A marine research institute photographs the seabed from a small research ship and needs one hovering seabed survey AUV. It must dive without a cable and hold itself 2 to 5 m over the bottom. There it takes overlapping still pictures, and forward video with a scale in view. It must move sideways and turn on the spot. The crew needs to follow it and talk to it during a dive, and to find it at the surface by day or night. If it loses power, floods or stops thinking, it must come up by itself.

Two people look after it on deck with hand tools. They must reach batteries and electronics without taking the vehicle apart. It stands on a steel deck at up to 25 °C and works in silty sea water near 4 °C.

The maker is a marine equipment firm. It has machining, sheet metal, welding, plastics, composites, printing, moulding and electronics shops, a test tank, and the usual suppliers of subsea parts.

| Need | Target or limit |
|---|---|
| Number | 1 a year |
| Depth | 2,000 m |
| Running time | 8 h a charge |
| Supply | 52 V nominal, to suit the ship's charger |
| Survey speed | 0.5 m/s |
| Holding station | in a 0.3 m/s current from any side |
| Size, all fittings included | 1.7 m long, 0.85 m wide, 1.25 m high |
| Mass in air | 300 kg at most |
| Spare payload | 5 kg |
| Lifting | one 1 t crane hook, up to 28 mm thick in its bowl; 8 kN proof lift |
| Loss of power | rises unaided |

The designer's answer:

**What the depth and the current ask**

At 2,000 m the sea presses with 1,030 × 9.81 × 2,000 = 20 MPa. The other loads are small. At 0.5 m/s a front of 0.7 × 0.8 m with a drag coefficient of 1 meets ½ × 1,025 × 0.56 × 0.25 = 72 N. A 0.3 m/s current on 0.9 m² of side, at 1.2, pushes with 50 N. A faired shell would save only part of that 72 N and would cover everything the crew must reach, so I choose an open frame.

**Heavy below, light above**

Roll and pitch get no thrusters of their own, so the vehicle must stand upright by its own weight. One long vessel for batteries and electronics would need fewer seals. Two separate battery vessels can lie 265 mm lower than the electronics. At about 55 kg and 34 litres together they weigh some 20 kg in water, so lying lower adds 20/270 × 265 = 20 mm to the distance between the centres of buoyancy and mass. I estimate that distance at 88 mm.

The two floats hold about 55 litres each. Syntactic foam of 0.40 g/cm³ lifts 0.625 kg a litre, 69 kg in all. Three 432 mm glass spheres would lift about as much, but they are 222 mm taller than the 210 mm floats. That makes the vehicle 1.35 m high, over the limit.

The frame is 25 mm HDPE, routed, which is right for one vehicle. It is nearly weightless in water and doesn't corrode. Each kilogram of aluminium frame would need another litre of foam. HDPE holds threads badly, so edge joints use M8 screws in steel barrel nuts, and fittings use knurled inserts pressed in from behind.

**Six thrusters, four of them across the corners**

Each propeller gives 80 N ahead, and I count on the same in reverse. Four level ones lie 35° to the keel and give 4 × 80 × cos 35° = 262 N ahead and 184 N sideways. At 45° both would be 226 N, but the survey mostly runs ahead. Each jet's line passes through a side window, 442 mm from the centre, for 141 N m of yaw. With the jet turned the other way through the same window, the lever would be 70 mm. Two upright thrusters below the gap between the floats give 160 N.

**Turning a propeller without a shaft seal**

At 20 MPa an 8 mm shaft through a seal would be pushed in by 1,000 N, twelve times the thrust. So two magnet rings work through a closed titanium can. Its 1.75 mm wall carries 2 × 20 × 15.1²/(15.1² − 13.35²) = 183 MPa, against about 275 MPa yield.

The propeller needs 0.95 N m at 2,000 rpm. The 0.21 N m motor gives 1.05 N m through its 5:1 gear before losses, so full thrust uses the whole rating. The coupling slips at 2.3 N m, above the 1.8 N m peak and below the gear's 3 N m. Ball bearings carry the dry shafts. Grooved phenolic bushes, lubricated by water, carry the propeller and its thrust. Their wear in silt must be tested.

**Keeping 20 MPa out**

The vessels are 6061-T6 tubes, 250 × 20 and 200 × 18 mm. The worst plain hoop stress, at the control tube's seal bore, is 158 MPa against about 240 MPa yield. Stainless 316 yields earlier and weighs three times as much. The turned caps carry two O-rings each, and zinc anodes. The control caps see about 150 MPa in bending as plain plates. At the middle port it's still about 135 MPa, and the hole can nearly double that to 270 MPa, past the yield of 6061. So these two caps are 7075-T7351, which yields at about 390 MPa and adds 0.4 kg. In 6061 they would need 55 mm instead of 47, and about 3 kg with the foam to float them. 7075 corrodes sooner where its anodising is scratched, and leans on the cap's anode. The battery caps, 42 mm of 6061, see about 120 MPa, which the anode's hole can double to their yield. They must become 7075 too; then the control caps are the weakest pressure parts.

**Going down and coming up without power**

Two steel weights hang on electromagnets. Each pulls (6.0 − 0.8) × 9.81 = 51 N in water. One is dropped near the bottom, the other to come home. A watchdog cuts both magnets on a leak or a silent computer, and so does a dead battery. I estimate 48 N of sinking force, 3 N of lift after the first weight and 54 N after the second. Steel trim plates settle this in the tank.

On deck the weights hang on pull-out rods. Once in the water, each magnet must draw its weight up 0.5 mm. By the square of the gap, 400 N across 0.3 mm falls to 56 N across 0.8 mm, barely over 51 N. This needs a trial.

**Energy and leads**

Four bought packs in parallel hold 4 × 51.8 × 14 = 2,900 Wh. Instruments and computers take about 180 W, or 1,440 Wh in 8 h. Sinking and rising at about 0.3 m/s use nearly four of those hours with little thrust, which leaves some 340 W for thrusters on the bottom. The survey speed needs 4 × 199 × (72/262)^1.5 = 115 W at the propellers, or about 160 W from the packs.

Wet-mate connectors on the caps feed moulded cables. Leads to the top instruments pass through the bow float and the gap behind it. On the safety board only leads with like pins have like plugs.

**Sensors that must keep their heading**

The velocity log bolts to the HDPE deck, which shrinks against the log's aluminium flange by up to 177 × 10⁻⁶ × 204 × 21 = 0.76 mm on a dive. One dowel therefore sits in a hole and the other in a slot with ±1 mm of travel. The log's screw holes, with 0.3 mm of play, must be opened to match. The inertial unit has a round and a diamond pin on a folded channel, whose flanges make it some 90 times stiffer than flat sheet.

**One hook**

A 16 mm stainless bail rises from a lug on each side plate. At 8 kN it pulls the lugs inward with 4.3 kN. Unaided, each 76 × 6 mm lug would bend over the plate's edge at 330 MPa, past yield. A 16 mm spreader takes that pull and buckles only at about 16 kN. The bail is rigid, so the line must stay within about 10° of plumb until the vehicle hangs free. A rolling ship won't keep to that, and a bent bail can drop the vehicle, so the bail must turn on a pin in each lug, worked out for 8 kN. The model below still lacks this, and the larger ascent weight with its magnet, arch, deck notch and stern float; both hold up its release, as do the battery caps.

**Building and opening it**

Thrusters and vessels are closed and tested first. The deck takes log, cameras, trim plates and batteries, then the bulkheads, release magnets and control vessel. The side plates close the frame, and guards, bail, floats and instruments follow.

For service, with its leads unplugged, six screws free the stern cap, which draws the electronics out 10 mm above the stern guard and 3 mm clear of each stern duct. Each battery tray comes out through a 210 mm opening in the starboard plate.

**Check against the brief**

- Number: met; no piece needs a mould or die.
- Depth: not met until the battery caps are 7075; then to be tested, with the control caps watched first.
- 8 h: to be tested; the budget closes.
- 52 V: met at 51.8 V nominal; the ship must confirm that its charger stops at 57.4 V.
- 0.5 m/s: to be tested; 262 N against 72 N.
- Holding station: to be tested; 184 N against 50 N from the side, and 141 N m to turn.
- Still pictures: overlap not shown; lens angle and picture rate must be worked out for 2 m.
- Video scale: missed; the sheet laser's line has no known length, so a second must run parallel at a set distance.
- Following, talking, finding: to be tested at sea; modem, responder, flashers and radio beacon are aboard.
- Size: met; 1,493 × 742 × 1,127 mm, with rods, eye nuts and transponder. The larger ascent weight and its magnet need some 26 litres more foam. It must sit on the rear half of the stern float, or the new steel, 515 mm behind the middle, pulls the stern down with 134 × 0.515 = 69 N m; on that 0.14 m² it stands about 185 mm high, still below the transponder's top.
- Mass: met as modelled, at 269 kg; not yet met with the changes. The larger ascent weight and its foam make it 269 + 24 = 293 kg, and an ascent magnet (51 + 134)/56 = 3.3 times as strong adds some 4 kg with its foam, and 7075 battery caps 1 kg. That leaves 1 to 2 kg for the bail's pins and the larger arch, which must be worked out to fit. The low window in each side plate saves 2 kg in all; without the two, the pins would have nothing. A payload weightless in water frees no trim plates and needs up to 5 kg saved elsewhere. The finished vehicle must be weighed.
- Payload: met for 5 kg that weighs at most 13 × 0.34 = 4.4 kg in water, all that the thirteen trim plates can give up, and that sits near their common centre, 190 mm ahead of the middle. Solid steel weighs 4.3 kg in water; twelve plates, at 4.1 kg, would miss it.
- Hook: met; the eye's inner radius is 16 mm, and the hook needs 28/2 = 14 mm.
- Lifting: missed on a rolling ship until the bail turns on its pins; the 8 kN proof lift is then to be tested.
- Rising unaided: to be tested in the tank for a dead battery, a silent computer or a small leak. Missed if any one of the three vessels floods fully: 54 N lifts only about 5 litres of water, and each holds more. The ascent weight, its magnet, arch and deck notch, and the stern float must grow to lift the control vessel's 18.6 litres: 18.6 × 10.1 − 54 = 134 N more, or about 24 kg of steel and foam. The electronics fill about 3 of those litres, which leaves some 30 N to rise with. With that much steel gone from the stern the bow floats lower, so the tank must also show its flashers and antennas clear of the water.
- Access: met; the caps clear by 3 mm or more.

Some weak spots stay open. The two dowels between chassis and stern cap may need a hole eased, so one must become a diamond pin. The lugs' cut edges must be broken by hand. M3 screws of 8, 10 and 12 mm are easily mixed up; all must become 10 mm.

design.py (build123d, millimetres) builds the pieces and their assembly, and ends with product, the parts list, where each made piece names the folder of its shop programs. Its other words: bodies: what moves as one, the first standing still; joins: how the copies of a body hold; joints: a tree, each at 0 in the pose drawn; couples: gears, screws, belts and cables; cables: drawn only; order: each copy with the way it comes from, and how far; show: about six seconds of the product at work; yearly: how many are made in a year; spec: the ratings, loads, sizes and flows of such a product; drives: what moves each axis; tools: tool points with their payload; balances: it walks, flies, swims or balances. Part 1 of 4:

FILE: design.py
"""Hovering seabed survey vehicle for 2,000 m: two floats, three pressure vessels and six ducted thrusters between two polyethylene plates.

The bow points to -x, port is -y, and the skids stand on z = 0.
"""
from functools import cache
from itertools import accumulate
from math import atan2, cos, degrees, pi, radians, sin, sqrt, tan

from build123d import *


# ---------------------------------------------------------------- screws
PITCH = {3: 0.5, 4: 0.7, 5: 0.8, 6: 1.0, 8: 1.25, 12: 1.5}  # M12 is the fine thread of the connector ports
CLEAR = {3: 3.4, 4: 4.5, 5: 5.5, 6: 6.6, 8: 9.0}
HEAD = {3: 5.5, 4: 7, 5: 8.5, 6: 10, 8: 13}
KEY = {3: 2.5, 4: 3, 5: 4, 6: 5, 8: 6}
WASHER = {5: (5.3, 10, 1), 6: (6.4, 12, 1.6), 8: (8.4, 16, 1.6)}
LOCK_NUT = {6: (10, 5.2, 7), 8: (13, 6.8, 9.2)}
WASHER_T = WASHER[8][2]
THREAD_DEPTH = dict(tube=14, tray=17, anode=13, can=12, cap=9, pin=11, pad=12, duct=13, holder=11, probe=9, plug=13, body=9)  # of the blind holes
SLIDE, SPIGOT_PLAY, GLUE = 0.05, 0.2, 0.05  # on a diameter
RING_FIT, JOURNAL_FIT, SEAT_PLAY, PLASTIC_PRESS = 0.01, 0.005, 0.02, 0.1  # the coupling bearing's rings, a motor bearing's inner and outer ring, a knurl in polyethylene
DOWEL, SMALL_DOWEL, DOWEL_PLAY, DOWEL_FLOOR = (6, 20), (4, 10), 0.03, 2  # ISO 2338
DIAMOND_HEAD, DIAMOND_LAND, DIAMOND_FLANK, DIAMOND_SHANK = 3.94, 1, 30, 3  # the inertial unit's second pin
DOWEL_SLOT = (DOWEL[0] + 2, DOWEL[0] + 0.1)  # in the deck, for the log's second dowel: it keeps the heading and lets the polyethylene shrink
INSERTS = {4: (7, 10), 5: (8, 11), 6: (10, 14)}  # body and head of the knurled inserts, pressed in from behind so that their screws draw them home
BOND_WASHER = (6.4, 11, 0.7)  # DIN 6798 A
# Every screw, set screw and eye nut that has no lock nut goes in with a locking compound. No thread is cut in polyethylene.

# ---------------------------------------------------------------- frame; a corner is (x, y), with a radius or, negative, a chamfer
PLATE = 25
INNER = 300
OUTER = INNER + PLATE
PLATE_TOP, PLATE_FOOT, PLATE_END, BOW_EDGE, EDGE_ROUND = 745, 30, 575, -613, 3
SIDE_OUTLINE = [(PLATE_END, PLATE_TOP, 4), (-PLATE_END, PLATE_TOP, 4), (BOW_EDGE, 535, 200), (BOW_EDGE, 320, 200), (-565, PLATE_FOOT, 70), (PLATE_END, PLATE_FOOT, 70)]
SIDE_WINDOW = [(174, 591, 34), (222, 365, 34), (468, 365, 34), (416, 591, 34)]
MIDDLE_WINDOW = [(-55, 578, 22), (-131, 312, 24), (131, 312, 24), (55, 578, 22)]
LOW_WINDOW = [(-130, 284, 24), (-130, 105, 24), (130, 105, 24), (130, 284, 24)]  # between the bulkheads, to save mass
ROPE_HOLE_D, ROPE_X, ROPE_Z = 34, 500, 568
ROD_Z, ROD_PITCH, ROD_SEAT = 663, 144, (22, 12)
ROD_X = [190 + k * ROD_PITCH for k in range(3)]
SPARE_D, SPARE_STEP = 12, 34
TIE_HOLE_D, TIE_HOLES = 8, [(s * x, 440) for s in (-1, 1) for x in (125, 180)]
HATCH_D = 210  # in the starboard plate, before each battery vessel
SPARE_X = [ROD_X[0] - SPARE_STEP, ROD_X[1] - SPARE_STEP, ROD_X[1] + SPARE_STEP, ROD_X[2] + SPARE_STEP]
BOLT_SEAT, SMALL_SEAT = (18, 10), (13, 8)  # counterbores for M8 and M6 with their washers
BARREL_D, BARREL_IN, EDGE_HOLE = 14, 22, 45  # barrel nuts lie 22 in from an edge
BARREL_LENGTH = 21  # the floor of its blind seat stops it on the screw's line
BARREL_DEPTH = (PLATE + BARREL_LENGTH) / 2
SKID_END, SKID_TOP, TAB_X, TAB_TOP = 540, 85, (285, 412), 287
SKID_HALF = [(SKID_END - 50, 0, 40), (SKID_END, 45, 20), (SKID_END, SKID_TOP, 8)]
SKID_TAB = [(TAB_X[1], SKID_TOP, 12), (TAB_X[1], TAB_TOP, 8), (TAB_X[0], TAB_TOP, 8), (TAB_X[0], SKID_TOP, 12)]
TAB_BOLTS = [(s * x, TAB_TOP - 25) for s in (-1, 1) for x in (TAB_X[0] + 30, TAB_X[1] - 30)]
GUARD_TOP, STERN_GUARD_TOP, GUARD_ROOT = 375, 320, 470  # the control vessel's cap passes over the stern guard
GUARD_Z, STERN_GUARD_Z = GUARD_TOP - PLATE, STERN_GUARD_TOP - PLATE
BOW_GUARD_HALF = [(-650, 45, 30), (-803, 150, 12), (-803, INNER, 12), (-GUARD_ROOT, INNER), (-GUARD_ROOT, 130, 20), (-580, 55, 40)]
BOW_GUARD_WINDOW = [(-738, 168, 24), (-738, 258, 24), (-605, 258, 24), (-560, 195, 24), (-560, 150, 24), (-625, 92, 24)]
LOBE_HOLES = [(-770, s * 165) for s in (-1, 1)]
STERN_GUARD_HALF = [(690, 175, 20), (PLATE_END + 20, INNER, 12), (GUARD_ROOT + 8, INNER), (GUARD_ROOT + 8, 150, 20), (540, 70, 30)]
STERN_GUARD_WINDOW = [(580, -70, 20), (650, -95, 20), (650, 95, 20), (580, 70, 20)]
SHELF_OUTLINE = [(565, INNER), (388, INNER), (388, 195, 20), (470, 195, 40), (565, 245, 20)]  # under a stern thruster
BOW_GUARD_BOLTS, STERN_GUARD_BOLTS = (-502, -570), (502, 552)
DECK_Z, DECK_END, DECK_BOLTS = 45, 540, (-515, -385, -125, 125, 385, 515)  # the deck and all on it
DECK_TOP, DECK_DOWEL_DEPTH = DECK_Z + PLATE, DOWEL[1] / 2 + DOWEL_FLOOR
JET_WINDOW, DRAIN_WINDOW, WINDOW_ROUND = (170, 150), (130, 230), 30
CLIP_Z, CLIP_R, CLIP_REACH, CLIP_T = 318, 8, 15, 3  # the battery leads' clips
BULKHEAD_X, BULKHEAD_BOLTS, BULKHEAD_FOOT_Y = 165, (200, 395), 132
ARCH_HALF, ARCH_TOP = 105, 165
BULKHEAD_WINDOWS = [((0, 257), (210, 76)), ((-205, 240), (90, 250)), ((205, 240), (90, 250))]

# ---------------------------------------------------------------- floats and lifting gear
FOAM_GRADE = "rigid epoxy syntactic foam, 0.40 g/cm3, rated for 2000 m"
FLOAT_TOP, FLOAT_FOOT, FLOAT_START, FLOAT_ROUND = 800, 590, 103, 50
NOTCH_X, NOTCH_HALF, NOTCH_ROUND, ROD_WAY = 154, 180, 12, 10
FLOAT_LENGTH, FENDER_H, FENDER_ROUND = PLATE_END - FLOAT_START, FLOAT_TOP - PLATE_TOP, 20
CABLE_WAY_X, CABLE_WAY_D, INSERT_D, INSERT_LENGTH = 440, 34, 12, 20
LUG_W, LUG_T, LUG_FOOT, LUG_KNEE, LUG_BEND, LUG_R, LUG_TAB, LUG_TIP = 76, 6, 655, 756, 47, 10, 80, 34
LUG_BOLTS = [(0, 712), (-23, 672), (23, 672)]
BACKING_T, BACKING_OUTLINE = 4, [(0, 735, 10), (-37, 690, 8), (-37, 655, 4), (37, 655, 4), (37, 690, 8)]
BAIL_D, BAIL_R, BAIL_LAP = 16, 24, 74

# ---------------------------------------------------------------- pressure vessels, along their own x
SPIGOT, SEAL_STEP, LEAD_IN = 22, 3, 1  # the step cleans up a seal bore in any extruded tube that is within its tolerance
CONTROL = dict(d=250, wall=20, length=580, flange=25, screw=6, screws=6, z=455, cradles=BULKHEAD_X, seal=210)
BATTERY = dict(d=200, wall=18, length=500, flange=20, screw=6, screws=6, z=190, cradles=160, seal=164)
KEY_DEPTH, KEY_W = 3, PLATE + 0.5  # a flat under the tube lies in each cradle and holds it against rolling and sliding
GROOVES, GROOVE_W, CORD, SQUEEZE, ANODE_STUD = (-7, -15), 3.5, 3, 0.2, 10
BATTERY_X, CAP_DOWEL_HOLE = 320, 6.1
PORT_R, PORTS, PORT_THREAD, MIDDLE_PORT = 80, 14, 16, (0, 46)  # M12 x 1.5 bulkhead connector ports
BATTERY_PORTS = dict(power=(-22, 48), signal=(22, 48), valve=(62, 0))
PLUG_TIP, ELBOW_Z, ELBOW_TIP, SHANK = 55, 20, 45, 12
STRAP_T, STRAP_R, STRAP_DROP, STRAP_HOLE, STRAP_FOOT, LINER_T, LINER_GAP, LINER_ARC = 3, 3, 30, 23, 37, 6, 5, 170
STRAP_PAD = (2 * (STRAP_HOLE - LINER_GAP - STRAP_T - STRAP_R), PLATE, 5)
CHASSIS = dict(t=5, r=7, floor=-40, top=26, far=-178, far_top=-2, tab=110, width=136, flange=40, shoulder=34, cap=[(s * 30, z) for s in (-1, 1) for z in (-10, 14)],
               dowels=[(-46, 2), (46, 2)], disc=[(-30, -12), (30, -12)], guides=[(-30, -50), (30, -50)], guide=(12, 120))
TRAY = dict(t=3, r=3, floor=-49, top=30, far=-205, far_top=30, tab=96, cap=[(-25, -30), (25, -30)], disc=[(-25, 10), (25, 10)], guides=[(-62, 0), (62, 0)], guide=(12, 45))
DISC_T, DISC_PLAY, PROBE_UP, PROBE_T = 15, 6, 15, 3  # a disc clears the raw bore, and two guide pins in the far cap carry it
GUIDE_DEPTH, GUIDE_PLAY, GUIDE_LEAD = 20, 0.2, 20
DRAWER, DRAWER_Z, DRAWER_LEGS, DRAWER_FLANGE, SHROUD = (80, 24), 18, 40, 4, 15  # the bow cap's plug finds its socket on the chassis disc as the cap goes home
PLUG_HOLES, DRAWER_HOLES = [(s * 52, DRAWER_Z) for s in (-1, 1)], [(s * 49, DRAWER_Z) for s in (-1, 1)]
STACK_X, STACK_SIZE, INERTIAL_X, INERTIAL_SIZE, UNIT_FEET, UNIT_BASE = (-90, 142), (100, 90, 66), 26, (120, 90, 85), (80, 100), 4
FAN_X, FAN_SIZE, RADIO_X, RADIO_SIZE = 214, (25, 80, 84), 242, (24, 80, 22)
CONVERTER_X, CONTACTOR_X, DIODE_X, LOW_FEET = -34, 40, 228, 72
CONVERTER_SIZE, CONTACTOR_SIZE, DIODE_SIZE = (76, 58, 20), (60, 50, 30), (30, 50, 20)
BOARD_T, BOARD_HOLE, BOARD_INSET, STANDOFF_D, STANDOFF = 1.6, 3.2, 5, 4.2, 12
FUSE_BOARD, SAFETY_BOARD, BATTERY_BOARD = (130, 90), (84, 96), (90, 64)
FUSE_BOARD_X, SAFETY_BOARD_X, BATTERY_BOARD_Z = 141, -120, -4
FUSE_OUTLETS = [(x, s * 36) for s in (-1, 1) for x in (-22, 8, 38)]
FUSE_INLET, BATTERY_INLETS, BATTERY_OUTLET = (-54, 0), [(-34, 10), (34, 10)], (0, 14)
BATTERY_PLUGS_AT = dict(far=(-15, -17.5), near=(-5, -17.5), report=(5, -20), leak=(15, -26.25))
SAFETY_PLUGS = dict(supply=(-24, 41), coil=(-4, 41), bow=(16, 41), stop=(-24, -15), host=(-4, -15), stern=(16, -15), leak=(-24, -2),
                    can=(-22, -40), bow_battery=(-8, -35), stern_battery=(6, -35), power=(20, -33.75))
PACK_SIZE, PACK_X, PACK_FEET = (175, 100, 92), (-107, 71), (130, 60)

# ---------------------------------------------------------------- thruster, along its own z, which is the jet's way
BODY_D, NECK_D, BODY_END, NECK_END = 60, 44, -112, -0.5
GEAR_D, GEAR_FLOOR, GEAR_RATIO, SUN_BORE, STUB_D, FLAT, STUB_SET_Z = 36, -32, 5, 5, 8, 0.5, 6
SUN_Z = (GEAR_FLOOR + 2, GEAR_FLOOR + 12)
MOTOR_BEARING, COUPLING_BEARING = (10, 26, 8), (17, 30, 7)  # 6000 with C3 clearance, and 6903
FRONT_BEARING_Z, SHIELD_Z, SHIELD_T, SHIELD_D, LIP_D, CAP_BORE = -42, -78, 11, 47, 22, 48
STATOR_D, STATOR_BORE, STATOR_Z, ROTOR_BORE = 42, 27, (-76, -44), 13
SHIELD_PCD, WIRE_HOLE, DRIVER_GAP = 36, 6, 3
CAP_FLANGE, CAP_END, CAP_SPIGOT, CAP_PCD, CAP_RING_Z, CAP_GROOVE = 5, -120, 9, 54, -107, 2.65
CAN_SPIGOT, CAN_FLANGE, CAN_BORE, CAN_D, CAN_END, CAN_PCD, CAN_RING_Z, CAN_GROOVE = -8, 5, 26.7, 30.2, 45, 52, -5, 2
MAGNET_Z, INNER_MAGNET, OUTER_MAGNET = (20, 40), (20, 26), (32, 37)
PIN_D, PIN_END, PIN_PLAY, END_PLAY, RETAINER_SEAT = 12, 76, 0.15, 0.25, 4  # the plays leave the wet bushes room to swell
TAIL_Z, TAIL_BORE = 10, 32  # magnet ring and blades lie between the propeller's two bushes
LAND_D, LAND_H = 16, 1  # thrust lands on can and retainer
FLUSH, TAIL_FLUSH, FLUSH_GROOVES = (14.5, 3.5), (30, 4), 3  # pitch circle and width of the grooves that flush the bushes
BUSH_D, CUP_D, CUP_END, HUB_PLAY = 23, 42, 50, 0.5
WAVE_SPRING, WAVE_FITTED, WAVE_PRESS = (22.4, 25.6, 0.25), 1.2, 0.2
BODY_ANODE, BODY_ANODE_Z, BODY_ANODE_SCREW = (30, 9, 40), -31, -37.5
STRUT_T, STRUT_ARM, PAD_IN, PAD_OUT, PAD_W, STRUT_ROUND = 30, 8, 66, 84, 56, 6
PAD_HOLES = [(s * 22.5, t * 10) for s in (-1, 1) for t in (-1, 1)]  # M5 on 45 x 20, the usual thruster foot
DUCT_SCREWS = [(s * 73, t * 12) for s in (-1, 1) for t in (-1, 1)]
DUCT_D, DUCT_BORE, DUCT_LENGTH, TIP_GAP = 160, 128, 80, 1.5
HUB_D, BLADES, BLADE_PITCH, BLADE_Z = 48, 5, 100, 32
BLADE_ROWS = [(21.5, 24, 5.5, 0), (34, 32, 4.5, 1), (50, 41, 3.5, 4), (65, 40, 2.8, 9)]  # radius, chord, thickness, skew
SPLAY, WINDOW_X, BOW_THRUSTER_Y, STERN_THRUSTER_Y = 35, 324, 190, 232  # each level thruster lies across its corner, on a line through the middle of a side window
HEAVE_PAD_Z, HANGER_T = 400, 10
HEAVE_BOLTS = [(-28, 602), (28, 602)]

R_NECK, R_GEAR, R_SEAT = NECK_D / 2 - SLIDE, GEAR_D / 2, (MOTOR_BEARING[1] + SEAT_PLAY) / 2
R_CAP, R_CAN, R_JOURNAL = (CAP_BORE - SLIDE) / 2, (GEAR_D - SLIDE) / 2, (MOTOR_BEARING[0] + JOURNAL_FIT) / 2
R_COUPLING, R_CAN_SEAT, R_PINION = (COUPLING_BEARING[0] + RING_FIT) / 2, (COUPLING_BEARING[1] - RING_FIT) / 2, (SUN_BORE - GLUE) / 2
CAP_ROOT, CAN_ROOT = CAP_BORE / 2 - 2 * (1 - SQUEEZE), R_GEAR - 1.5 * (1 - SQUEEZE)
LIP_Z, SHIELD_BACK, REAR_BEARING_Z = FRONT_BEARING_Z + MOTOR_BEARING[2], SHIELD_Z - SHIELD_T, SHIELD_Z - MOTOR_BEARING[2]
CAN_SEAT_Z = CAN_SPIGOT + COUPLING_BEARING[2]
HOUSING = [(LIP_D / 2, GEAR_FLOOR), (R_GEAR, GEAR_FLOOR), (R_GEAR, NECK_END - 2), (R_GEAR + 0.6, NECK_END), (R_NECK, NECK_END, -0.5), (R_NECK, -STRUT_T),
           (BODY_D / 2, -STRUT_T, -0.5), (BODY_D / 2, BODY_END, -0.5), (CAP_BORE / 2 + 0.5, BODY_END), (CAP_BORE / 2, BODY_END + 1.8), (CAP_BORE / 2, SHIELD_BACK - 3),
           (SHIELD_D / 2, SHIELD_BACK - 1), (SHIELD_D / 2, SHIELD_Z), (STATOR_D / 2, SHIELD_Z, -0.5), (STATOR_D / 2, STATOR_Z[1]), (STATOR_D / 2 - 2, STATOR_Z[1]),
           (STATOR_D / 2 - 2, FRONT_BEARING_Z), (R_SEAT, FRONT_BEARING_Z, -0.5), (R_SEAT, LIP_Z), (LIP_D / 2, LIP_Z)]
SHIELD = [(LIP_D / 2, SHIELD_BACK), ((SHIELD_D - GLUE) / 2, SHIELD_BACK, -0.5), ((SHIELD_D - GLUE) / 2, SHIELD_Z, -0.5), (R_SEAT, SHIELD_Z, -0.5),
          (R_SEAT, REAR_BEARING_Z - WAVE_FITTED), (LIP_D / 2, REAR_BEARING_Z - WAVE_FITTED)]  # the rear bearing slides against its spring; the front one locates the rotor
THRUSTER_CAP = [(0, CAP_END), (22, CAP_END, 2), (22, BODY_END - CAP_FLANGE), (BODY_D / 2, BODY_END - CAP_FLANGE, -0.3), (BODY_D / 2, BODY_END, -0.3), (R_CAP, BODY_END),
                (R_CAP, CAP_RING_Z - CAP_GROOVE / 2), (CAP_ROOT, CAP_RING_Z - CAP_GROOVE / 2), (CAP_ROOT, CAP_RING_Z + CAP_GROOVE / 2), (R_CAP, CAP_RING_Z + CAP_GROOVE / 2),
                (R_CAP, BODY_END + CAP_SPIGOT, -0.5), (0, BODY_END + CAP_SPIGOT)]
ROTOR_SHAFT = [(0, REAR_BEARING_Z), (R_JOURNAL, REAR_BEARING_Z, -0.5), (R_JOURNAL, SHIELD_Z), ((ROTOR_BORE - GLUE) / 2, SHIELD_Z, -0.3), ((ROTOR_BORE - GLUE) / 2, FRONT_BEARING_Z, -0.3),
               (R_JOURNAL, FRONT_BEARING_Z), (R_JOURNAL, SUN_Z[0], -0.5), (R_PINION, SUN_Z[0]), (R_PINION, SUN_Z[1], -0.4), (0, SUN_Z[1])]
STUB_END = CAN_SPIGOT + 18
COUPLING_SHAFT = [(STUB_D / 2, CAN_SPIGOT, -0.4), (R_COUPLING, CAN_SPIGOT, -0.5), (R_COUPLING, CAN_SEAT_Z), (10, CAN_SEAT_Z), (10, 2), (12, 2, -0.5),
                  (12, MAGNET_Z[0]), ((INNER_MAGNET[0] - GLUE) / 2, MAGNET_Z[0]), ((INNER_MAGNET[0] - GLUE) / 2, MAGNET_Z[1], -0.5), (0, MAGNET_Z[1]), (0, STUB_END + 1), (STUB_D / 2, STUB_END + 1)]
R_PIN, R_TAIL, LAND_Z = (PIN_D - PIN_PLAY) / 2, (TAIL_BORE - PIN_PLAY) / 2, CAN_END + LAND_H
CAN = [(R_CAN_SEAT, CAN_SPIGOT, -0.3), (R_CAN, CAN_SPIGOT, -0.5), (R_CAN, CAN_RING_Z - CAN_GROOVE / 2), (CAN_ROOT, CAN_RING_Z - CAN_GROOVE / 2), (CAN_ROOT, CAN_RING_Z + CAN_GROOVE / 2),
       (R_CAN, CAN_RING_Z + CAN_GROOVE / 2), (R_CAN, 0), (BODY_D / 2, 0, -0.3), (BODY_D / 2, CAN_FLANGE, -0.3), (R_TAIL, CAN_FLANGE, 1), (R_TAIL, MAGNET_Z[0] - 2), (CAN_D / 2, MAGNET_Z[0]),
       (CAN_D / 2, CAN_END, -0.5), (LAND_D / 2, CAN_END), (LAND_D / 2, LAND_Z), (R_PIN, LAND_Z), (R_PIN, PIN_END, -0.5), (0, PIN_END), (0, CAN_END - 4), (CAN_BORE / 2, CAN_END - 4),
       (CAN_BORE / 2, CAN_SEAT_Z), (R_CAN_SEAT, CAN_SEAT_Z)]
R_CUP, R_MAGNET = OUTER_MAGNET[0] / 2 + 0.5, (OUTER_MAGNET[1] + GLUE) / 2  # the turned bush holds magnet ring and tail bush true to the pin, which the printed hub couldn't
BUSH = [(PIN_D / 2, LAND_Z + END_PLAY), (R_CUP, LAND_Z + END_PLAY), (R_CUP, MAGNET_Z[1]), (R_MAGNET, MAGNET_Z[1]), (R_MAGNET, TAIL_Z, -0.5), (CUP_D / 2, TAIL_Z),
        (CUP_D / 2, CUP_END, -0.5), (BUSH_D / 2, CUP_END), (BUSH_D / 2, PIN_END - END_PLAY, -0.5), (PIN_D / 2, PIN_END - END_PLAY)]
TAIL_BUSH = [(TAIL_BORE / 2, TAIL_Z, -0.5), (OUTER_MAGNET[1] / 2, TAIL_Z), (OUTER_MAGNET[1] / 2, MAGNET_Z[0], -0.3), (TAIL_BORE / 2, MAGNET_Z[0])]
RETAINER = [(CLEAR[6] / 2, PIN_END), (LAND_D / 2, PIN_END), (LAND_D / 2, PIN_END + LAND_H), (11, PIN_END + LAND_H), (11, PIN_END + 3, 4), (7.5, PIN_END + 10), (5.5, PIN_END + 10),
            (5.5, PIN_END + RETAINER_SEAT), (CLEAR[6] / 2, PIN_END + RETAINER_SEAT)]
HUB = [((CUP_D + HUB_PLAY) / 2, TAIL_Z, -0.5), (HUB_D / 2, TAIL_Z, 1), (HUB_D / 2, 57, 30), (14, PIN_END - 1), ((BUSH_D + HUB_PLAY) / 2, PIN_END - 1),
       ((BUSH_D + HUB_PLAY) / 2, CUP_END, -0.5), ((CUP_D + HUB_PLAY) / 2, CUP_END)]
DUCT = [(DUCT_BORE / 2 + 5, 0, 3), (DUCT_D / 2, 0, 2), (DUCT_D / 2, 24, 100), (71, DUCT_LENGTH, 1.5), (DUCT_BORE / 2 + 2.5, DUCT_LENGTH, 1.5), (DUCT_BORE / 2, 52, 100), (DUCT_BORE / 2, 9, 20)]

# ---------------------------------------------------------------- on the deck
LOG_D, LOG_Z, LOG_FLANGE, LOG_PCD = 180, (25, 225), 10, 204
SENSOR_D, SENSOR_Z, CAMERA_LENGTH, FLASH_LENGTH = 80, 50, 170, 130
SENSOR_X, SENSOR_Y, SENSOR_SEAT, SENSOR_LIP = 465, 235, 80.5, 70  # cameras and flashes stand on a lip in the deck
CLAMP_T, CLAMP_R, CLAMP_EAR, CLAMP_SLIT, CLAMP_SCREW_X, CLAMP_FEET = 20, 52, (70, 16), 4, 60, [(-38, -44), (-38, 44)]
MAGNET_D, MAGNET_H, MAGNET_STUD, WEIGHT_D, WEIGHT_H, WEIGHT_FALL = 70, 50, 50, 100, 100, 200
SHIM_T = 0.3  # unmagnetic, so that no remanence holds the weight
RELEASE_X, RELEASE_Z, RELEASE_W, RELEASE_BAR = 515, 225, 108, 35  # a weight goes in from the vehicle's end, between an arch's legs
KEEPER_D, KEEPER_HOLE, KEEPER_R, KEEPER_CROOK, KEEPER_GROMMET = 10, 10.5, 15, 30, 16
WEIGHT_HOLE, WEIGHT_HOLE_Z, WEIGHT_GAP = 14, 78, 0.5  # on deck a weight hangs on its keeper, from which its magnet lifts it
WEIGHT_Z = RELEASE_Z - MAGNET_H - SHIM_T - WEIGHT_GAP - WEIGHT_H
KEEPER_Z, KEEPER_TIP = WEIGHT_Z + WEIGHT_HOLE_Z + (WEIGHT_HOLE - KEEPER_D) / 2, -RELEASE_W / 2 - RELEASE_BAR - 5
TRIM_X, TRIM_Y, TRIM_PLATE, TRIM_BOLT = 497, 135, (70, 70, 10), 100  # each corner takes up to six plates of 0.34 kg in sea water
TRIM_COUNTS = {(-1, -1): 4, (-1, 1): 5, (1, -1): 2, (1, 1): 2}  # bow and stern, port and starboard: level and just afloat once the descent weight has gone
WEIGHT = [(0, 0), (WEIGHT_D / 2, 0, -3), (WEIGHT_D / 2, WEIGHT_H, -3), (0, WEIGHT_H)]

# ---------------------------------------------------------------- instruments on the bow float
TOP_T = 15
TOP_Z = FLOAT_TOP + TOP_T
TOP_OUTLINE = [(-515, -52, 6), (-390, -98, 20), (-345, -98, 20), (-158, -26, 10), (-158, 26, 10), (-278, 134, 20), (-335, 134, 20), (-390, 98, 20), (-515, 52, 6)]
TOP_SCREWS = [(-392, 0), (-240, -42), (-240, 42)]
MODEM_AT, TRANSPONDER_AT, PINGER_AT = (-303, 0), (-306, 100), (-194, 0)
FLASHERS_AT, MASTS_AT = [(-371, -66), (-371, 66)], [(-428, -46), (-428, 46)]
FOOT_SPAN, MODEM_SPAN, SINK_D = 30, 80, 11.2  # two M5 under each instrument
FOOT_SCREWS = [(x, y + s * span / 2) for (x, y), span in [(MODEM_AT, MODEM_SPAN), *((at, FOOT_SPAN) for at in (TRANSPONDER_AT, PINGER_AT, *FLASHERS_AT))] for s in (-1, 1)]
MAST_D, SOCKET_FLANGE, SOCKET_H, SOCKET_PCD, SOCKET_SET_Z = 24, 4, 26, 42, 17
SOCKET = [(0, 0), (26, 0, -0.3), (26, SOCKET_FLANGE, -0.3), (16, SOCKET_FLANGE), (16, SOCKET_H, -0.5), (MAST_D / 2, SOCKET_H, -0.5), (MAST_D / 2, SOCKET_FLANGE), (0, SOCKET_FLANGE)]
BRACKET_Y, BRACKET_T, BRACKET_R, BRACKET_FOOT, BRACKET_X, BRACKET_HOLES = 28, 3, 3, 23, (-512, -457), [(-503, 43), (-466, 43)]
PIVOT, PIVOT_R, ARM_ANGLE, ARM_T, ARM_LENGTH, ARM_W = (-490, 926), 12, 27, 16, 140, 32
LAMP_AT, LAMP_SCREWS, LAMP_GLAND, GLAND_HOLE = 115, (84, 128), 102, 12
CAMERA_AT, CAMERA_TILT, CAMERA_D, LASER_D, LASER_UP = (-490, 868), 15, 36, 14, 41
HOLDER_Y, HOLDER_T, HOLDER_SCREWS = (-34, 30), 25, (-26, 23)
LASER_BLOCK, LASER_BLOCK_T, LASER_SCREWS = [(-20, 19, 2), (20, 19, 2), (20, 53, 4), (-20, 53, 4)], 16, [(-9, 24), (9, 24)]
WHIP_X, WHIP_Z, WHIP_D, WHIP_BLOCK, WHIP_OUT, WHIP_SCREWS = 282, 715, 20, (64, 34, 30), 14, (-22, 22)
STOP_X, POWER_X = WHIP_X + 70, WHIP_X - 70  # the two shorting plugs stand beside the whip, in reach from a boat

LOW, HIGH = (Align.CENTER, Align.CENTER, Align.MIN), (Align.CENTER, Align.CENTER, Align.MAX)
CUT = Mode.SUBTRACT
UP, DOWN = (0, 0, 1), (0, 0, -1)
BOTH = (-1, 1)


# ================================================================ sketches and places
def outline(corners, plane=Plane.XY):
    """A polygon with rounded or chamfered corners."""
    points = [c[:2] for c in corners]
    area = sum(a[0] * b[1] - a[1] * b[0] for a, b in zip(points, points[1:] + points[:1]))
    with BuildSketch(plane) as shape:
        Polygon(*points[::1 if area > 0 else -1], align=None)
        for x, y, size in (c for c in corners if len(c) == 3):
            corner = shape.vertices().sort_by_distance((x, y, 0))[0]
            fillet(corner, size) if size > 0 else chamfer(corner, -size)
    return shape.sketch


def section_of(corners):
    """The half section (r, z) of a turned piece."""
    return outline(corners, Plane.XZ)


def flipped(corners, x=1, y=1):
    return [(x * c[0], y * c[1], *c[2:]) for c in corners][::-1]


def circle_of(pcd, count, start=0):
    return [(pcd / 2 * cos(radians(start + 360 * k / count)), pcd / 2 * sin(radians(start + 360 * k / count))) for k in range(count)]


def corners_of(size, inset=0):
    return [(s * (size[0] / 2 - inset), t * (size[1] / 2 - inset)) for s in BOTH for t in BOTH]


def facing(point, way, x_dir=None):
    """A place whose z points that way: out of a hole, or toward a screw's head."""
    return Location(Plane(point, x_dir=x_dir, z_dir=way))


def on(points, z=0, way=UP):
    return [facing((x, y, z), way, (1, 0, 0)) for x, y in points]


def within(frames, places):
    return [frame * place for frame in frames for place in places]


def raised(places, by):
    return within(places, [Pos(0, 0, by)])


def spot(place, *point):
    return tuple((place * Pos(*point)).position)


def axis_of(place, way=UP):
    return tuple(round(v, 6) for v in Vector(spot(place, *way)) - place.position)


def tapped(d, depth):
    """A blind thread, over a core hole three pitches deeper."""
    return dict(radius=(d - PITCH[d]) / 2, counter_bore_radius=d / 2, counter_bore_depth=depth, depth=depth + 3 * PITCH[d])


def insert_hole(d):
    return dict(radius=(INSERTS[d][0] - PLASTIC_PRESS) / 2, counter_sink_radius=INSERTS[d][1] / 2, counter_sink_angle=90)


def every(groups):
    return [place for places in groups.values() for place in places]


def seal_bore(vessel):
    return vessel["d"] / 2 - vessel["wall"] + SEAL_STEP


def groove_root(vessel):
    return seal_bore(vessel) - CORD * (1 - SQUEEZE)


def cap_screws(vessel):
    return circle_of(vessel["d"] / 2 + seal_bore(vessel), vessel["screws"])


def jack_holes(vessel):
    """Two M6 threads in a cap's flange: two of its screws, turned into them, push it out of the tube."""
    return circle_of(vessel["d"] / 2 + seal_bore(vessel), 2, 180 / vessel["screws"])


def cap_dowel(vessel):
    """At the top of each end, so that a cap goes on one way only."""
    return 0, (vessel["d"] / 2 + seal_bore(vessel)) / 2


def probe_hole(vessel):
    return 0, vessel["wall"] - vessel["d"] / 2 + PROBE_UP


def cap_face(vessel):
    """Where a cap's inner face lies along its vessel."""
    return vessel["length"] / 2 - SPIGOT


def tube_section(vessel):
    r, bore, end = vessel["d"] / 2, seal_bore(vessel), vessel["length"] / 2
    half = [(r, end), (bore + LEAD_IN, end), (bore, end - LEAD_IN / tan(radians(30))), (bore, end - SPIGOT - 2), (bore - SEAL_STEP, end - SPIGOT - 2)]
    return half + flipped(half, y=-1)


def cap_section(vessel):
    r, spigot, root, half = vessel["d"] / 2, seal_bore(vessel) - SPIGOT_PLAY / 2, groove_root(vessel), GROOVE_W / 2
    grooves = [corner for z in GROOVES for corner in ((spigot, z + half), (root, z + half), (root, z - half), (spigot, z - half))]
    return [(0, vessel["flange"]), (r, vessel["flange"], -2), (r, 0, -0.5), (spigot, 0), *grooves, (spigot, -SPIGOT, -1), (0, -SPIGOT)]


def on_sides(points, y):
    """Places on the port side, then the starboard side, for points (x, z)."""
    return [facing((x, s * y, z), (0, s, 0), (1, 0, 0)) for s in BOTH for x, z in points]


def level_thruster(end, side, y):
    """Its jet goes astern: out through a side window at the bow, and in from one at the stern."""
    jet = Vector(cos(radians(SPLAY)), -end * side * sin(radians(SPLAY)), 0)
    return facing((end * (WINDOW_X + (INNER + PLATE / 2 - y) / tan(radians(SPLAY))), side * y, GUARD_TOP + PAD_OUT), jet, DOWN)


TURNED = Rot(0, 0, 180)
SIDES = [Location(Plane.XZ.offset(INNER)), TURNED * Location(Plane.XZ.offset(INNER))]
ENDS = [TURNED, Location()]  # bow, stern
HEAVE_Y = INNER - HANGER_T - PAD_OUT
THRUSTER_NAMES = ["bow port", "bow starboard", "stern port", "stern starboard", "heave port", "heave starboard"]
THRUSTERS = [*(level_thruster(-1, s, BOW_THRUSTER_Y) for s in BOTH), *(level_thruster(1, s, STERN_THRUSTER_Y) for s in BOTH),
             *(facing((0, s * HEAVE_Y, HEAVE_PAD_Z - STRUT_T / 2), DOWN, (0, s, 0)) for s in BOTH)]
PADS = within(THRUSTERS, [facing((PAD_OUT, 0, -STRUT_T / 2), (1, 0, 0), (0, 1, 0))])
GUARD_SCREWS = within(PADS[:4], on(PAD_HOLES, PLATE))
BOW_PAD_HOLES, SHELF_PAD_HOLES = ([tuple(place.position)[:2] for place in places] for places in (GUARD_SCREWS[:8], GUARD_SCREWS[12:]))
SHELVES = [Pos(0, 0, GUARD_TOP) * Rot(180, 0, 0), Pos(0, 0, GUARD_Z)]
CROSS_BOLTS = [*((s * BULKHEAD_X, z) for s in BOTH for z in BULKHEAD_BOLTS), *((x, GUARD_Z + PLATE / 2) for x in BOW_GUARD_BOLTS), *((x, STERN_GUARD_Z + PLATE / 2) for x in STERN_GUARD_BOLTS)]
SHELF_BOLTS = [(x, GUARD_Z + PLATE / 2) for x in STERN_GUARD_BOLTS]
SKID_BOLTS = [(x, DECK_Z + PLATE / 2) for x in DECK_BOLTS]
BULKHEADS = [Location(Plane.YZ.offset(s * BULKHEAD_X - PLATE / 2)) for s in BOTH]
BULKHEAD_TOP, BULKHEAD_STRAP_Y = CONTROL["z"] - STRAP_DROP, CONTROL["d"] / 2 + STRAP_HOLE
BULKHEAD_MOUTHS = [*(facing((s * INNER, z, PLATE / 2), (s, 0, 0), UP) for s in BOTH for z in BULKHEAD_BOLTS),
                   *(facing((s * y, z, PLATE / 2), (0, way, 0), UP) for y, z, way in ((BULKHEAD_STRAP_Y, BULKHEAD_TOP, 1), (BULKHEAD_FOOT_Y, DECK_TOP, -1)) for s in BOTH)]
ARCHES = [end * Location(Plane.YZ.offset(RELEASE_X - PLATE / 2)) for end in ENDS]
ARCH_LEG_Y = (RELEASE_W + RELEASE_BAR) / 2
ARCH_MOUTHS = [facing((s * ARCH_LEG_Y, DECK_TOP, PLATE / 2), (0, -1, 0), UP) for s in BOTH]
FOOT_BOLTS = [(s * x, t * y) for x, y in ((BULKHEAD_X, BULKHEAD_FOOT_Y), (RELEASE_X, ARCH_LEG_Y)) for s in BOTH for t in BOTH]
SADDLE_H, SADDLE_BOLT = BATTERY["z"] - STRAP_DROP - DECK_TOP, BATTERY["d"] / 2 + STRAP_HOLE
SADDLES_AT = [(s * BATTERY_X, t * BATTERY["cradles"]) for s in BOTH for t in BOTH]
SADDLE_BOLTS = [(x + s * SADDLE_BOLT, y) for x, y in SADDLES_AT for s in BOTH]
SENSORS = [Pos(-SENSOR_X, s * SENSOR_Y, 0) * TURNED for s in BOTH] + [Pos(SENSOR_X, s * SENSOR_Y, 0) for s in BOTH]
CLAMPS = [place * Pos(0, 0, DECK_TOP + CLAMP_T / 2) * Rot(roll, 0, 0) for place, roll in zip(SENSORS, (0, 180, 180, 0))]  # screw heads outboard
CLAMP_HOLES = [spot(place, *foot, 0)[:2] for place in SENSORS for foot in CLAMP_FEET]
LOG_HOLES, LOG_DOWELS, TRIM_HOLES = circle_of(LOG_PCD, 4, 45), circle_of(LOG_PCD, 2), [(s * TRIM_X, t * TRIM_Y) for s, t in TRIM_COUNTS]
PORT_HOLES = [(y, x) for x, y in circle_of(2 * PORT_R, PORTS, 180 / PORTS)] + [MIDDLE_PORT]  # from the top, round by starboard
CAPS = {"Control cap": dict(vessel=CONTROL, ports=PORT_HOLES, threads=(6, THREAD_DEPTH["tray"], CHASSIS["cap"]), pins=(DOWEL[0], DOWEL[1] - CHASSIS["t"], CHASSIS["dowels"])),
        "Bow cap": dict(vessel=CONTROL, ports=PORT_HOLES, threads=(4, THREAD_DEPTH["plug"], PLUG_HOLES), pins=(CHASSIS["guide"][0], GUIDE_DEPTH, CHASSIS["guides"])),
        "Battery cap": dict(vessel=BATTERY, ports=list(BATTERY_PORTS.values()), threads=(6, THREAD_DEPTH["tray"], TRAY["cap"])),
        "Blind cap": dict(vessel=BATTERY, pins=(TRAY["guide"][0], GUIDE_DEPTH, TRAY["guides"]))}
UNIT_HOLES = [(x + a, b) for x in (STACK_X[0], INERTIAL_X, STACK_X[1]) for a, b in corners_of(UNIT_FEET)] + [(x, s * UNIT_FEET[1] / 2) for x in (FAN_X, RADIO_X) for s in BOTH]
INERTIAL_DOWELS = [(INERTIAL_X, s * UNIT_FEET[1] / 2) for s in BOTH]
LOW_HOLES = [(x, s * LOW_FEET / 2) for x in (CONVERTER_X, CONTACTOR_X, DIODE_X) for s in BOTH]
STANDOFF_HOLES = [(x + a, b) for x, size in ((FUSE_BOARD_X, FUSE_BOARD), (SAFETY_BOARD_X, SAFETY_BOARD)) for a, b in corners_of(size, BOARD_INSET)]
TAB_STANDOFFS = [(a, BATTERY_BOARD_Z + b) for a, b in corners_of(BATTERY_BOARD, BOARD_INSET)]
PACK_HOLES = [(x + a, b) for x in PACK_X for a, b in corners_of(PACK_FEET)]
SOCKET_HOLES = circle_of(SOCKET_PCD, 3, 60)
SOCKET_THREADS, BRACKET_THREADS = [(x + a, y + b) for x, y in MASTS_AT for a, b in SOCKET_HOLES], [(x, s * y) for s in BOTH for x, y in BRACKET_HOLES]
CAMERA = facing((CAMERA_AT[0], 0, CAMERA_AT[1]), (-cos(radians(CAMERA_TILT)), 0, -sin(radians(CAMERA_TILT))), (0, -1, 0))
BRACKET_SCREWS = [spot(CAMERA, 0, y, 0)[::2] for y in HOLDER_SCREWS]
ARM = Pos(PIVOT[0], 0, PIVOT[1]) * TURNED * Rot(0, -ARM_ANGLE, 0)
LUG_TAB_PLANE = Pos(0, LUG_KNEE, -LUG_R) * Rot(-LUG_BEND, 0, 0) * Pos(0, 0, LUG_R)  # the tab's inner face, where the bend ends
BAIL_START = spot(SIDES[0] * Pos(0, 0, PLATE) * LUG_TAB_PLANE, 0, LUG_TAB - BAIL_LAP, LUG_T + BAIL_D / 2)
BAIL_APEX = BAIL_START[2] - BAIL_START[1] / tan(radians(LUG_BEND))
SPREADER_Z = BAIL_APEX - (OUTER + LUG_T / 2) / tan(radians(LUG_BEND))  # where the bail's pull meets the lugs' legs
TAB_ROOT = spot(SIDES[0] * Pos(0, 0, PLATE) * LUG_TAB_PLANE, 0, 0, 0)
SPREADER_HALF = -TAB_ROOT[1] - (SPREADER_Z - TAB_ROOT[2]) * tan(radians(LUG_BEND))
WHIP, STOP_BLOCK, POWER_BLOCK = BLOCKS = on([(x, OUTER) for x in (WHIP_X, STOP_X, POWER_X)], WHIP_Z)
CLIP_X = [s * BATTERY_X - BATTERY_PORTS["power"][0] for s in BOTH]
BLOCK_INSERTS, CLIP_INSERTS = [(x + a, WHIP_Z) for x in (WHIP_X, STOP_X, POWER_X) for a in WHIP_SCREWS], [(x + CLIP_REACH, CLIP_Z) for x in CLIP_X]
STARBOARD_INSERTS = on(flipped(BLOCK_INSERTS, -1), 0, DOWN) + on(flipped(CLIP_INSERTS, -1), PLATE)
DECK_INSERTS, SOCKET_INSERTS, BRACKET_INSERTS = (on(points, 0, DOWN) for points in (LOG_HOLES + CLAMP_HOLES, SOCKET_THREADS, BRACKET_THREADS))


# ================================================================ frame
def side_plate(hand):
    """Outside up; hand is 1 for port and -1 for starboard."""
    with BuildPart() as plate:
        extrude(outline(flipped(SIDE_OUTLINE, hand)), PLATE)
        for window in (SIDE_WINDOW, flipped(SIDE_WINDOW, -1), MIDDLE_WINDOW, LOW_WINDOW):
            extrude(outline(window), PLATE, mode=CUT)
        with Locations(on([(s * ROPE_X, ROPE_Z) for s in BOTH])):
            Hole(ROPE_HOLE_D / 2)
        if hand < 0:
            with Locations(on([(s * BATTERY_X, BATTERY["z"]) for s in BOTH])):
                Hole(HATCH_D / 2)
        fillet(plate.faces().sort_by(Axis.Z)[-1].edges(), EDGE_ROUND)
        with Locations(on([(s * x, ROD_Z) for s in BOTH for x in ROD_X[:2]], PLATE)):
            CounterBoreHole(CLEAR[8] / 2, ROD_SEAT[0] / 2, ROD_SEAT[1])
        with Locations(on([(s * x, ROD_Z) for s in BOTH for x in SPARE_X])):
            Hole(SPARE_D / 2)
        with Locations(on(TIE_HOLES)):
            Hole(TIE_HOLE_D / 2)
        with Locations(on(flipped(CROSS_BOLTS + SHELF_BOLTS, hand), PLATE)):
            CounterBoreHole(CLEAR[8] / 2, BOLT_SEAT[0] / 2, BOLT_SEAT[1])
        with Locations(on(HEAVE_BOLTS, PLATE)):
            CounterBoreHole(CLEAR[6] / 2, SMALL_SEAT[0] / 2, SMALL_SEAT[1])
        with Locations(on(LUG_BOLTS + SKID_BOLTS + TAB_BOLTS * (hand > 0) + [(s * ROD_X[2], ROD_Z) for s in BOTH])):
            Hole(CLEAR[8] / 2)
        if hand < 0:
            with Locations(STARBOARD_INSERTS):
                CounterSinkHole(**insert_hole(6))
            with Locations(on([(s * RELEASE_X, KEEPER_Z) for s in BOTH])):
                Hole(KEEPER_GROMMET / 2)
    return plate.part


def make_port_plate():
    return side_plate(1)


def make_starboard_plate():
    return side_plate(-1)


def skid_plate(half, bolts):
    with BuildPart() as skid:
        extrude(outline(half + flipped(half, -1)), PLATE)
        fillet(skid.faces().sort_by(Axis.Z)[-1].edges(), EDGE_ROUND)
        with Locations(on(bolts, PLATE)):
            CounterBoreHole(CLEAR[8] / 2, BOLT_SEAT[0] / 2, BOLT_SEAT[1])
    return skid.part


def make_skid():
    return skid_plate(SKID_HALF + SKID_TAB, SKID_BOLTS + TAB_BOLTS)


def make_starboard_skid():
    """Without tabs, which would stand before the battery vessels."""
    return skid_plate(SKID_HALF, SKID_BOLTS)


def edge_holes(xs, sides=BOTH):
    """Mouths of the bolt holes in the edges that meet the side plates."""
    return [facing((x, s * INNER, PLATE / 2), (0, s, 0), UP) for s in sides for x in xs]


def barrel_seats(mouths):
    """Mouths of the barrel nuts' seats, in the plate's top face; x lies along the screw."""
    return within(mouths, [facing((PLATE / 2, 0, -BARREL_IN), (1, 0, 0), UP)])


def edge_bolted(shape, mouths):
    """A plate with a bolt hole in its edge at each mouth, and a barrel nut's seat across it."""
    with BuildPart() as plate:
        extrude(shape, PLATE)
        with Locations(barrel_seats(mouths)):
            Hole((BARREL_D - PLASTIC_PRESS) / 2, BARREL_DEPTH)
        with Locations(mouths):
            Hole(CLEAR[8] / 2, EDGE_HOLE)
    return plate.part


DECK_MOUTHS, BOW_GUARD_MOUTHS, STERN_GUARD_MOUTHS = (edge_holes(xs) for xs in (DECK_BOLTS, BOW_GUARD_BOLTS, STERN_GUARD_BOLTS))
SHELF_MOUTHS = edge_holes(STERN_GUARD_BOLTS, [1])


def make_bow_guard():
    with BuildPart() as guard:
        add(edge_bolted(outline(BOW_GUARD_HALF + flipped(BOW_GUARD_HALF, y=-1)), BOW_GUARD_MOUTHS))
        for window in (BOW_GUARD_WINDOW, flipped(BOW_GUARD_WINDOW, y=-1)):
            extrude(outline(window), PLATE, mode=CUT)
        with Locations(on(BOW_PAD_HOLES)):
            Hole(CLEAR[5] / 2)
        with Locations(on(LOBE_HOLES)):
            Hole(CLEAR[8] / 2)
    return guard.part


def make_stern_guard():
    with BuildPart() as guard:
        add(edge_bolted(outline(STERN_GUARD_HALF + flipped(STERN_GUARD_HALF, y=-1)), STERN_GUARD_MOUTHS))
        extrude(outline(STERN_GUARD_WINDOW), PLATE, mode=CUT)
    return guard.part


def make_stern_shelf():
    """The starboard one; the port one is the same turned over."""
    with BuildPart() as shelf:
        add(edge_bolted(outline(SHELF_OUTLINE), SHELF_MOUTHS))
        with Locations(on(SHELF_PAD_HOLES)):
            Hole(CLEAR[5] / 2)
    return shelf.part


def dowel_slot():
    """Points at the deck's own dowel."""
    with BuildSketch(Plane.XY.offset(PLATE)) as slot, Locations(LOG_DOWELS[1]):
        SlotOverall(*DOWEL_SLOT)
    return slot.sketch


def make_deck():
    with BuildSketch() as plan:
        RectangleRounded(2 * DECK_END, 2 * INNER, 10)
        with Locations([(0, s * HEAVE_Y) for s in BOTH]):
            RectangleRounded(*JET_WINDOW, WINDOW_ROUND, mode=CUT)
        with Locations([(s * BATTERY_X, 0) for s in BOTH]):
            RectangleRounded(*DRAIN_WINDOW, WINDOW_ROUND, mode=CUT)
        Circle(LOG_D / 2 + 1, mode=CUT)
        with Locations([(s * DECK_END, 0) for s in BOTH]):
            SlotCenterToCenter(2 * (DECK_END - RELEASE_X), RELEASE_W, mode=CUT)
    with BuildPart() as deck:
        add(edge_bolted(plan.sketch, DECK_MOUTHS))
        with Locations(raised(SENSORS, PLATE)):
            CounterBoreHole(SENSOR_LIP / 2, SENSOR_SEAT / 2, DECK_TOP - SENSOR_Z)
        with Locations(on(SADDLE_BOLTS + FOOT_BOLTS + TRIM_HOLES)):
            Hole(CLEAR[8] / 2)
        with Locations(DECK_INSERTS):
            CounterSinkHole(**insert_hole(6))
        with Locations(on(LOG_DOWELS[:1], PLATE)):
            Hole((DOWEL[0] - PLASTIC_PRESS) / 2, DECK_DOWEL_DEPTH)
        extrude(dowel_slot(), -DECK_DOWEL_DEPTH, mode=CUT)
    return deck.part


def cradle(vessel):
    """What a bulkhead or saddle leaves free: its tube's section at a key flat."""
    with BuildSketch() as seat:
        Circle(vessel["d"] / 2)
        with Locations((0, KEY_DEPTH - vessel["d"] / 2)):
            Rectangle(vessel["d"], KEY_DEPTH, align=(Align.CENTER, Align.MAX), mode=CUT)
    return seat.sketch

def make_bulkhead():
    """Cradles the control vessel."""
    half = [(ARCH_HALF, ARCH_TOP, 20), (ARCH_HALF, DECK_TOP), (INNER, DECK_TOP), (INNER, BULKHEAD_TOP)]
    with BuildSketch() as wall:
        add(outline(half + flipped(half, -1)))
        with Locations((0, CONTROL["z"])):
            add(cradle(CONTROL), mode=CUT)
        for centre, size in BULKHEAD_WINDOWS:
            with Locations(centre):
                RectangleRounded(*size, WINDOW_ROUND, mode=CUT)
    return edge_bolted(wall.sketch, BULKHEAD_MOUTHS)


ARCH_STUD = facing((0, RELEASE_Z + RELEASE_BAR, PLATE / 2), (0, 1, 0))
ARCH_KEEPER = [facing((s * (RELEASE_W / 2 + RELEASE_BAR), KEEPER_Z + (KEEPER_HOLE - KEEPER_D) / 2, PLATE / 2), (s, 0, 0)) for s in BOTH]


def make_release_arch():
    """Carries a ballast magnet over a notch in the deck's end."""
    inner, outer = RELEASE_W / 2, RELEASE_W / 2 + RELEASE_BAR
    half = [(inner, RELEASE_Z, 10), (inner, DECK_TOP), (outer, DECK_TOP), (outer, RELEASE_Z + RELEASE_BAR, 30)]
    with BuildPart() as arch:
        add(edge_bolted(outline(half + flipped(half, -1)), ARCH_MOUTHS))
        with Locations(ARCH_STUD):
            Hole(CLEAR[8] / 2, RELEASE_BAR)
        with Locations(ARCH_KEEPER):
            Hole(KEEPER_HOLE / 2, RELEASE_BAR)
    return arch.part


def make_saddle():
    """About its battery vessel's axis."""
    with BuildPart() as saddle:
        with BuildSketch():
            with Locations((0, -STRAP_DROP - SADDLE_H / 2)):
                Rectangle(BATTERY["d"] + 2 * STRAP_FOOT, SADDLE_H)
            add(cradle(BATTERY), mode=CUT)
        extrude(amount=PLATE / 2, both=True)
        with Locations([facing((s * SADDLE_BOLT, -STRAP_DROP, 0), (0, 1, 0)) for s in BOTH]):
            Hole(CLEAR[8] / 2)
    return saddle.part


def strap(vessel):
    r, foot = vessel["d"] / 2 + LINER_GAP, vessel["d"] / 2 + STRAP_FOOT
    leg = [(r, 0), (r, -STRAP_DROP, STRAP_R + STRAP_T), (foot, -STRAP_DROP), (foot, STRAP_T - STRAP_DROP), (r + STRAP_T, STRAP_T - STRAP_DROP, STRAP_R), (r + STRAP_T, 0)]
    with BuildPart() as band:
        with BuildSketch():
            Circle(r + STRAP_T)
            Circle(r, mode=CUT)
            Rectangle(2 * foot, foot, align=(Align.CENTER, Align.MAX), mode=CUT)
            add([outline(leg), outline(flipped(leg, -1))])
        extrude(amount=PLATE / 2, both=True)
        with Locations([facing((s * (vessel["d"] / 2 + STRAP_HOLE), -STRAP_DROP, 0), (0, 1, 0)) for s in BOTH]):
            Hole(CLEAR[8] / 2, 2 * STRAP_T)
    return band.part


def liner(vessel):
    """Rubber under a strap, which squeezes it by a sixth."""
    with BuildPart() as strip:
        with BuildSketch(Plane.XZ.rotated((0, 0, 90 - LINER_ARC / 2))):
            with Locations((vessel["d"] / 2 + LINER_T / 2, 0)):
                Rectangle(LINER_T, PLATE)
        revolve(axis=Axis.Z, revolution_arc=LINER_ARC)
    return strip.part


def make_control_strap():
    return strap(CONTROL)


def make_battery_strap():
    return strap(BATTERY)


def make_strap_pad():
    """Holds a strap's foot flat right up to its bend."""
    with BuildPart() as pad:
        with BuildSketch():
            RectangleRounded(*STRAP_PAD[:2], 2)
        extrude(amount=STRAP_PAD[2])
        Hole(CLEAR[8] / 2)
    return pad.part


def make_control_liner():
    return liner(CONTROL)


def make_battery_liner():
    return liner(BATTERY)


# ================================================================ floats and lifting gear
def float_slab(z0, z1, crown, cable_way):
    """One of a float's two layers, with half of each tie rod's way in the glue face at z = 0."""  # two layers, for the cutter's reach
    with BuildPart() as slab:
        extrude(outline([(FLOAT_START, z0), (PLATE_END, z0), (PLATE_END, z1, *crown), (FLOAT_START, z1, *crown)], Plane.XZ), INNER, both=True)
        notch = [(0, -NOTCH_HALF), (NOTCH_X, -NOTCH_HALF, NOTCH_ROUND), (NOTCH_X, NOTCH_HALF, NOTCH_ROUND), (0, NOTCH_HALF)]
        extrude(outline(notch, Plane.XY.offset(z0)), z1 - z0, mode=CUT)
        with Locations([facing((x, 0, 0), (0, 1, 0)) for x in ROD_X]):
            Hole(ROD_WAY / 2)
        if cable_way:
            with Locations((CABLE_WAY_X, 0, 0)):
                Hole(CABLE_WAY_D / 2)
    return slab.part


def make_bow_float():
    with BuildPart() as top:
        add(float_slab(0, FLOAT_TOP - ROD_Z, [FLOAT_ROUND], True))
        with Locations(on(flipped(TOP_SCREWS, -1), FLOAT_TOP - ROD_Z)):
            Hole((INSERT_D + 0.1) / 2, INSERT_LENGTH)
    return top.part


def make_stern_float():
    return float_slab(0, FLOAT_TOP - ROD_Z, [FLOAT_ROUND], False)


def make_float_base():
    return float_slab(FLOAT_FOOT - ROD_Z, 0, [], True)


def make_fender():
    half = [(FLOAT_LENGTH / 2, 0), (FLOAT_LENGTH / 2, FENDER_H, FLOAT_ROUND)]
    with BuildPart() as fender:
        extrude(outline(half + flipped(half, -1)), PLATE)
        fillet(fender.faces().sort_by(Axis.Z)[-1].edges().sort_by(Axis.Y)[1:], FENDER_ROUND)
    return fender.part


LUG_TAB_OUTLINE = [(-LUG_W / 2, 0), (LUG_W / 2, 0), (LUG_W / 2, 12), (LUG_TIP / 2, LUG_TAB, 6), (-LUG_TIP / 2, LUG_TAB, 6), (-LUG_W / 2, 12)]
LUG_LEG_OUTLINE = [(-LUG_W / 2, LUG_FOOT, 5), (LUG_W / 2, LUG_FOOT, 5), (LUG_W / 2, LUG_KNEE), (-LUG_W / 2, LUG_KNEE)]


def make_lug():
    with BuildPart() as lug:
        extrude(outline(LUG_LEG_OUTLINE), LUG_T)
        revolve(lug.faces().sort_by(Axis.Y)[-1], Axis((0, LUG_KNEE, -LUG_R), (-1, 0, 0)), LUG_BEND)
        extrude(outline(LUG_TAB_OUTLINE, Plane(LUG_TAB_PLANE)), LUG_T)
        with Locations(on(LUG_BOLTS)):
            Hole(CLEAR[8] / 2, LUG_T)
    return lug.part


def make_backing_plate():
    with BuildPart() as plate:
        extrude(outline(BACKING_OUTLINE), BACKING_T)
        with Locations(on(LUG_BOLTS)):
            Hole(CLEAR[8] / 2)
    return plate.part


def make_bail():
    with BuildPart() as bail:
        with BuildLine() as path:
            FilletPolyline(BAIL_START, (0, 0, BAIL_APEX), (0, -BAIL_START[1], BAIL_START[2]), radius=BAIL_R)
        with BuildSketch(Plane(BAIL_START, z_dir=Vector(0, 0, BAIL_APEX) - Vector(BAIL_START))):
            Circle(BAIL_D / 2)
        sweep(path=path.line)
    return bail.part


def make_spreader():
    """Mitred to the undersides of the lugs' tabs, it takes the bail's inward pull: 4.3 kN at the proof lift."""
    with BuildPart() as rod:
        Cylinder(BAIL_D / 2, 2 * OUTER, rotation=(90, 0, 0))
        for s in BOTH:
            split(bisect_by=Plane((0, s * SPREADER_HALF, 0), z_dir=(0, s * cos(radians(LUG_BEND)), sin(radians(LUG_BEND)))), keep=Keep.BOTTOM)
    return rod.part


# ================================================================ pressure vessels
def tube(vessel):
    with BuildPart() as shell:
        revolve(section_of(tube_section(vessel)), Axis.Z)
        with Locations([(0, KEY_DEPTH - vessel["d"] / 2, s * vessel["cradles"]) for s in BOTH]):
            Box(vessel["d"], KEY_DEPTH, KEY_W, align=(Align.CENTER, Align.MAX, Align.CENTER), mode=CUT)
        for s in BOTH:
            with Locations(on(cap_screws(vessel), s * vessel["length"] / 2, (0, 0, s))):
                CounterBoreHole(**tapped(vessel["screw"], THREAD_DEPTH["tube"]))
            with Locations(on([cap_dowel(vessel)], s * vessel["length"] / 2, (0, 0, s))):
                Hole(DOWEL[0] / 2, DOWEL[1] / 2 + DOWEL_FLOOR)
    return shell.part


def cap(vessel, ports=(), threads=None, pins=None):
    """Threads and pins are (diameter, depth, points) in the inner face."""
    with BuildPart() as lid:
        revolve(section_of(cap_section(vessel)), Axis.Z)
        with Locations(on(cap_screws(vessel))):
            Hole(CLEAR[vessel["screw"]] / 2)
        with Locations(on(jack_holes(vessel))):
            Hole(vessel["screw"] / 2)
        with Locations(on([cap_dowel(vessel)])):
            Hole(CAP_DOWEL_HOLE / 2)
        with Locations((0, 0, vessel["flange"])):
            CounterBoreHole(**tapped(8, THREAD_DEPTH["anode"]))
        if ports:
            with Locations(on(ports, vessel["flange"])):
                CounterBoreHole((12 - PITCH[12]) / 2, 12 / 2, PORT_THREAD)
        if threads:
            with Locations(on(threads[2], -SPIGOT, DOWN)):
                CounterBoreHole(**tapped(*threads[:2]))
        if pins:
            with Locations(on(pins[2], -SPIGOT, DOWN)):
                Hole(pins[0] / 2, pins[1] + DOWEL_FLOOR)
    return lid.part


def make_control_tube():
    return tube(CONTROL)


def make_battery_tube():
    return tube(BATTERY)


def make_control_cap():
    """At the stern; it carries the chassis."""
    return cap(**CAPS["Control cap"])


def make_bow_cap():
    return cap(**CAPS["Bow cap"])


def make_battery_cap():
    """To starboard; it carries the tray, both connectors and the valve."""
    return cap(**CAPS["Battery cap"])
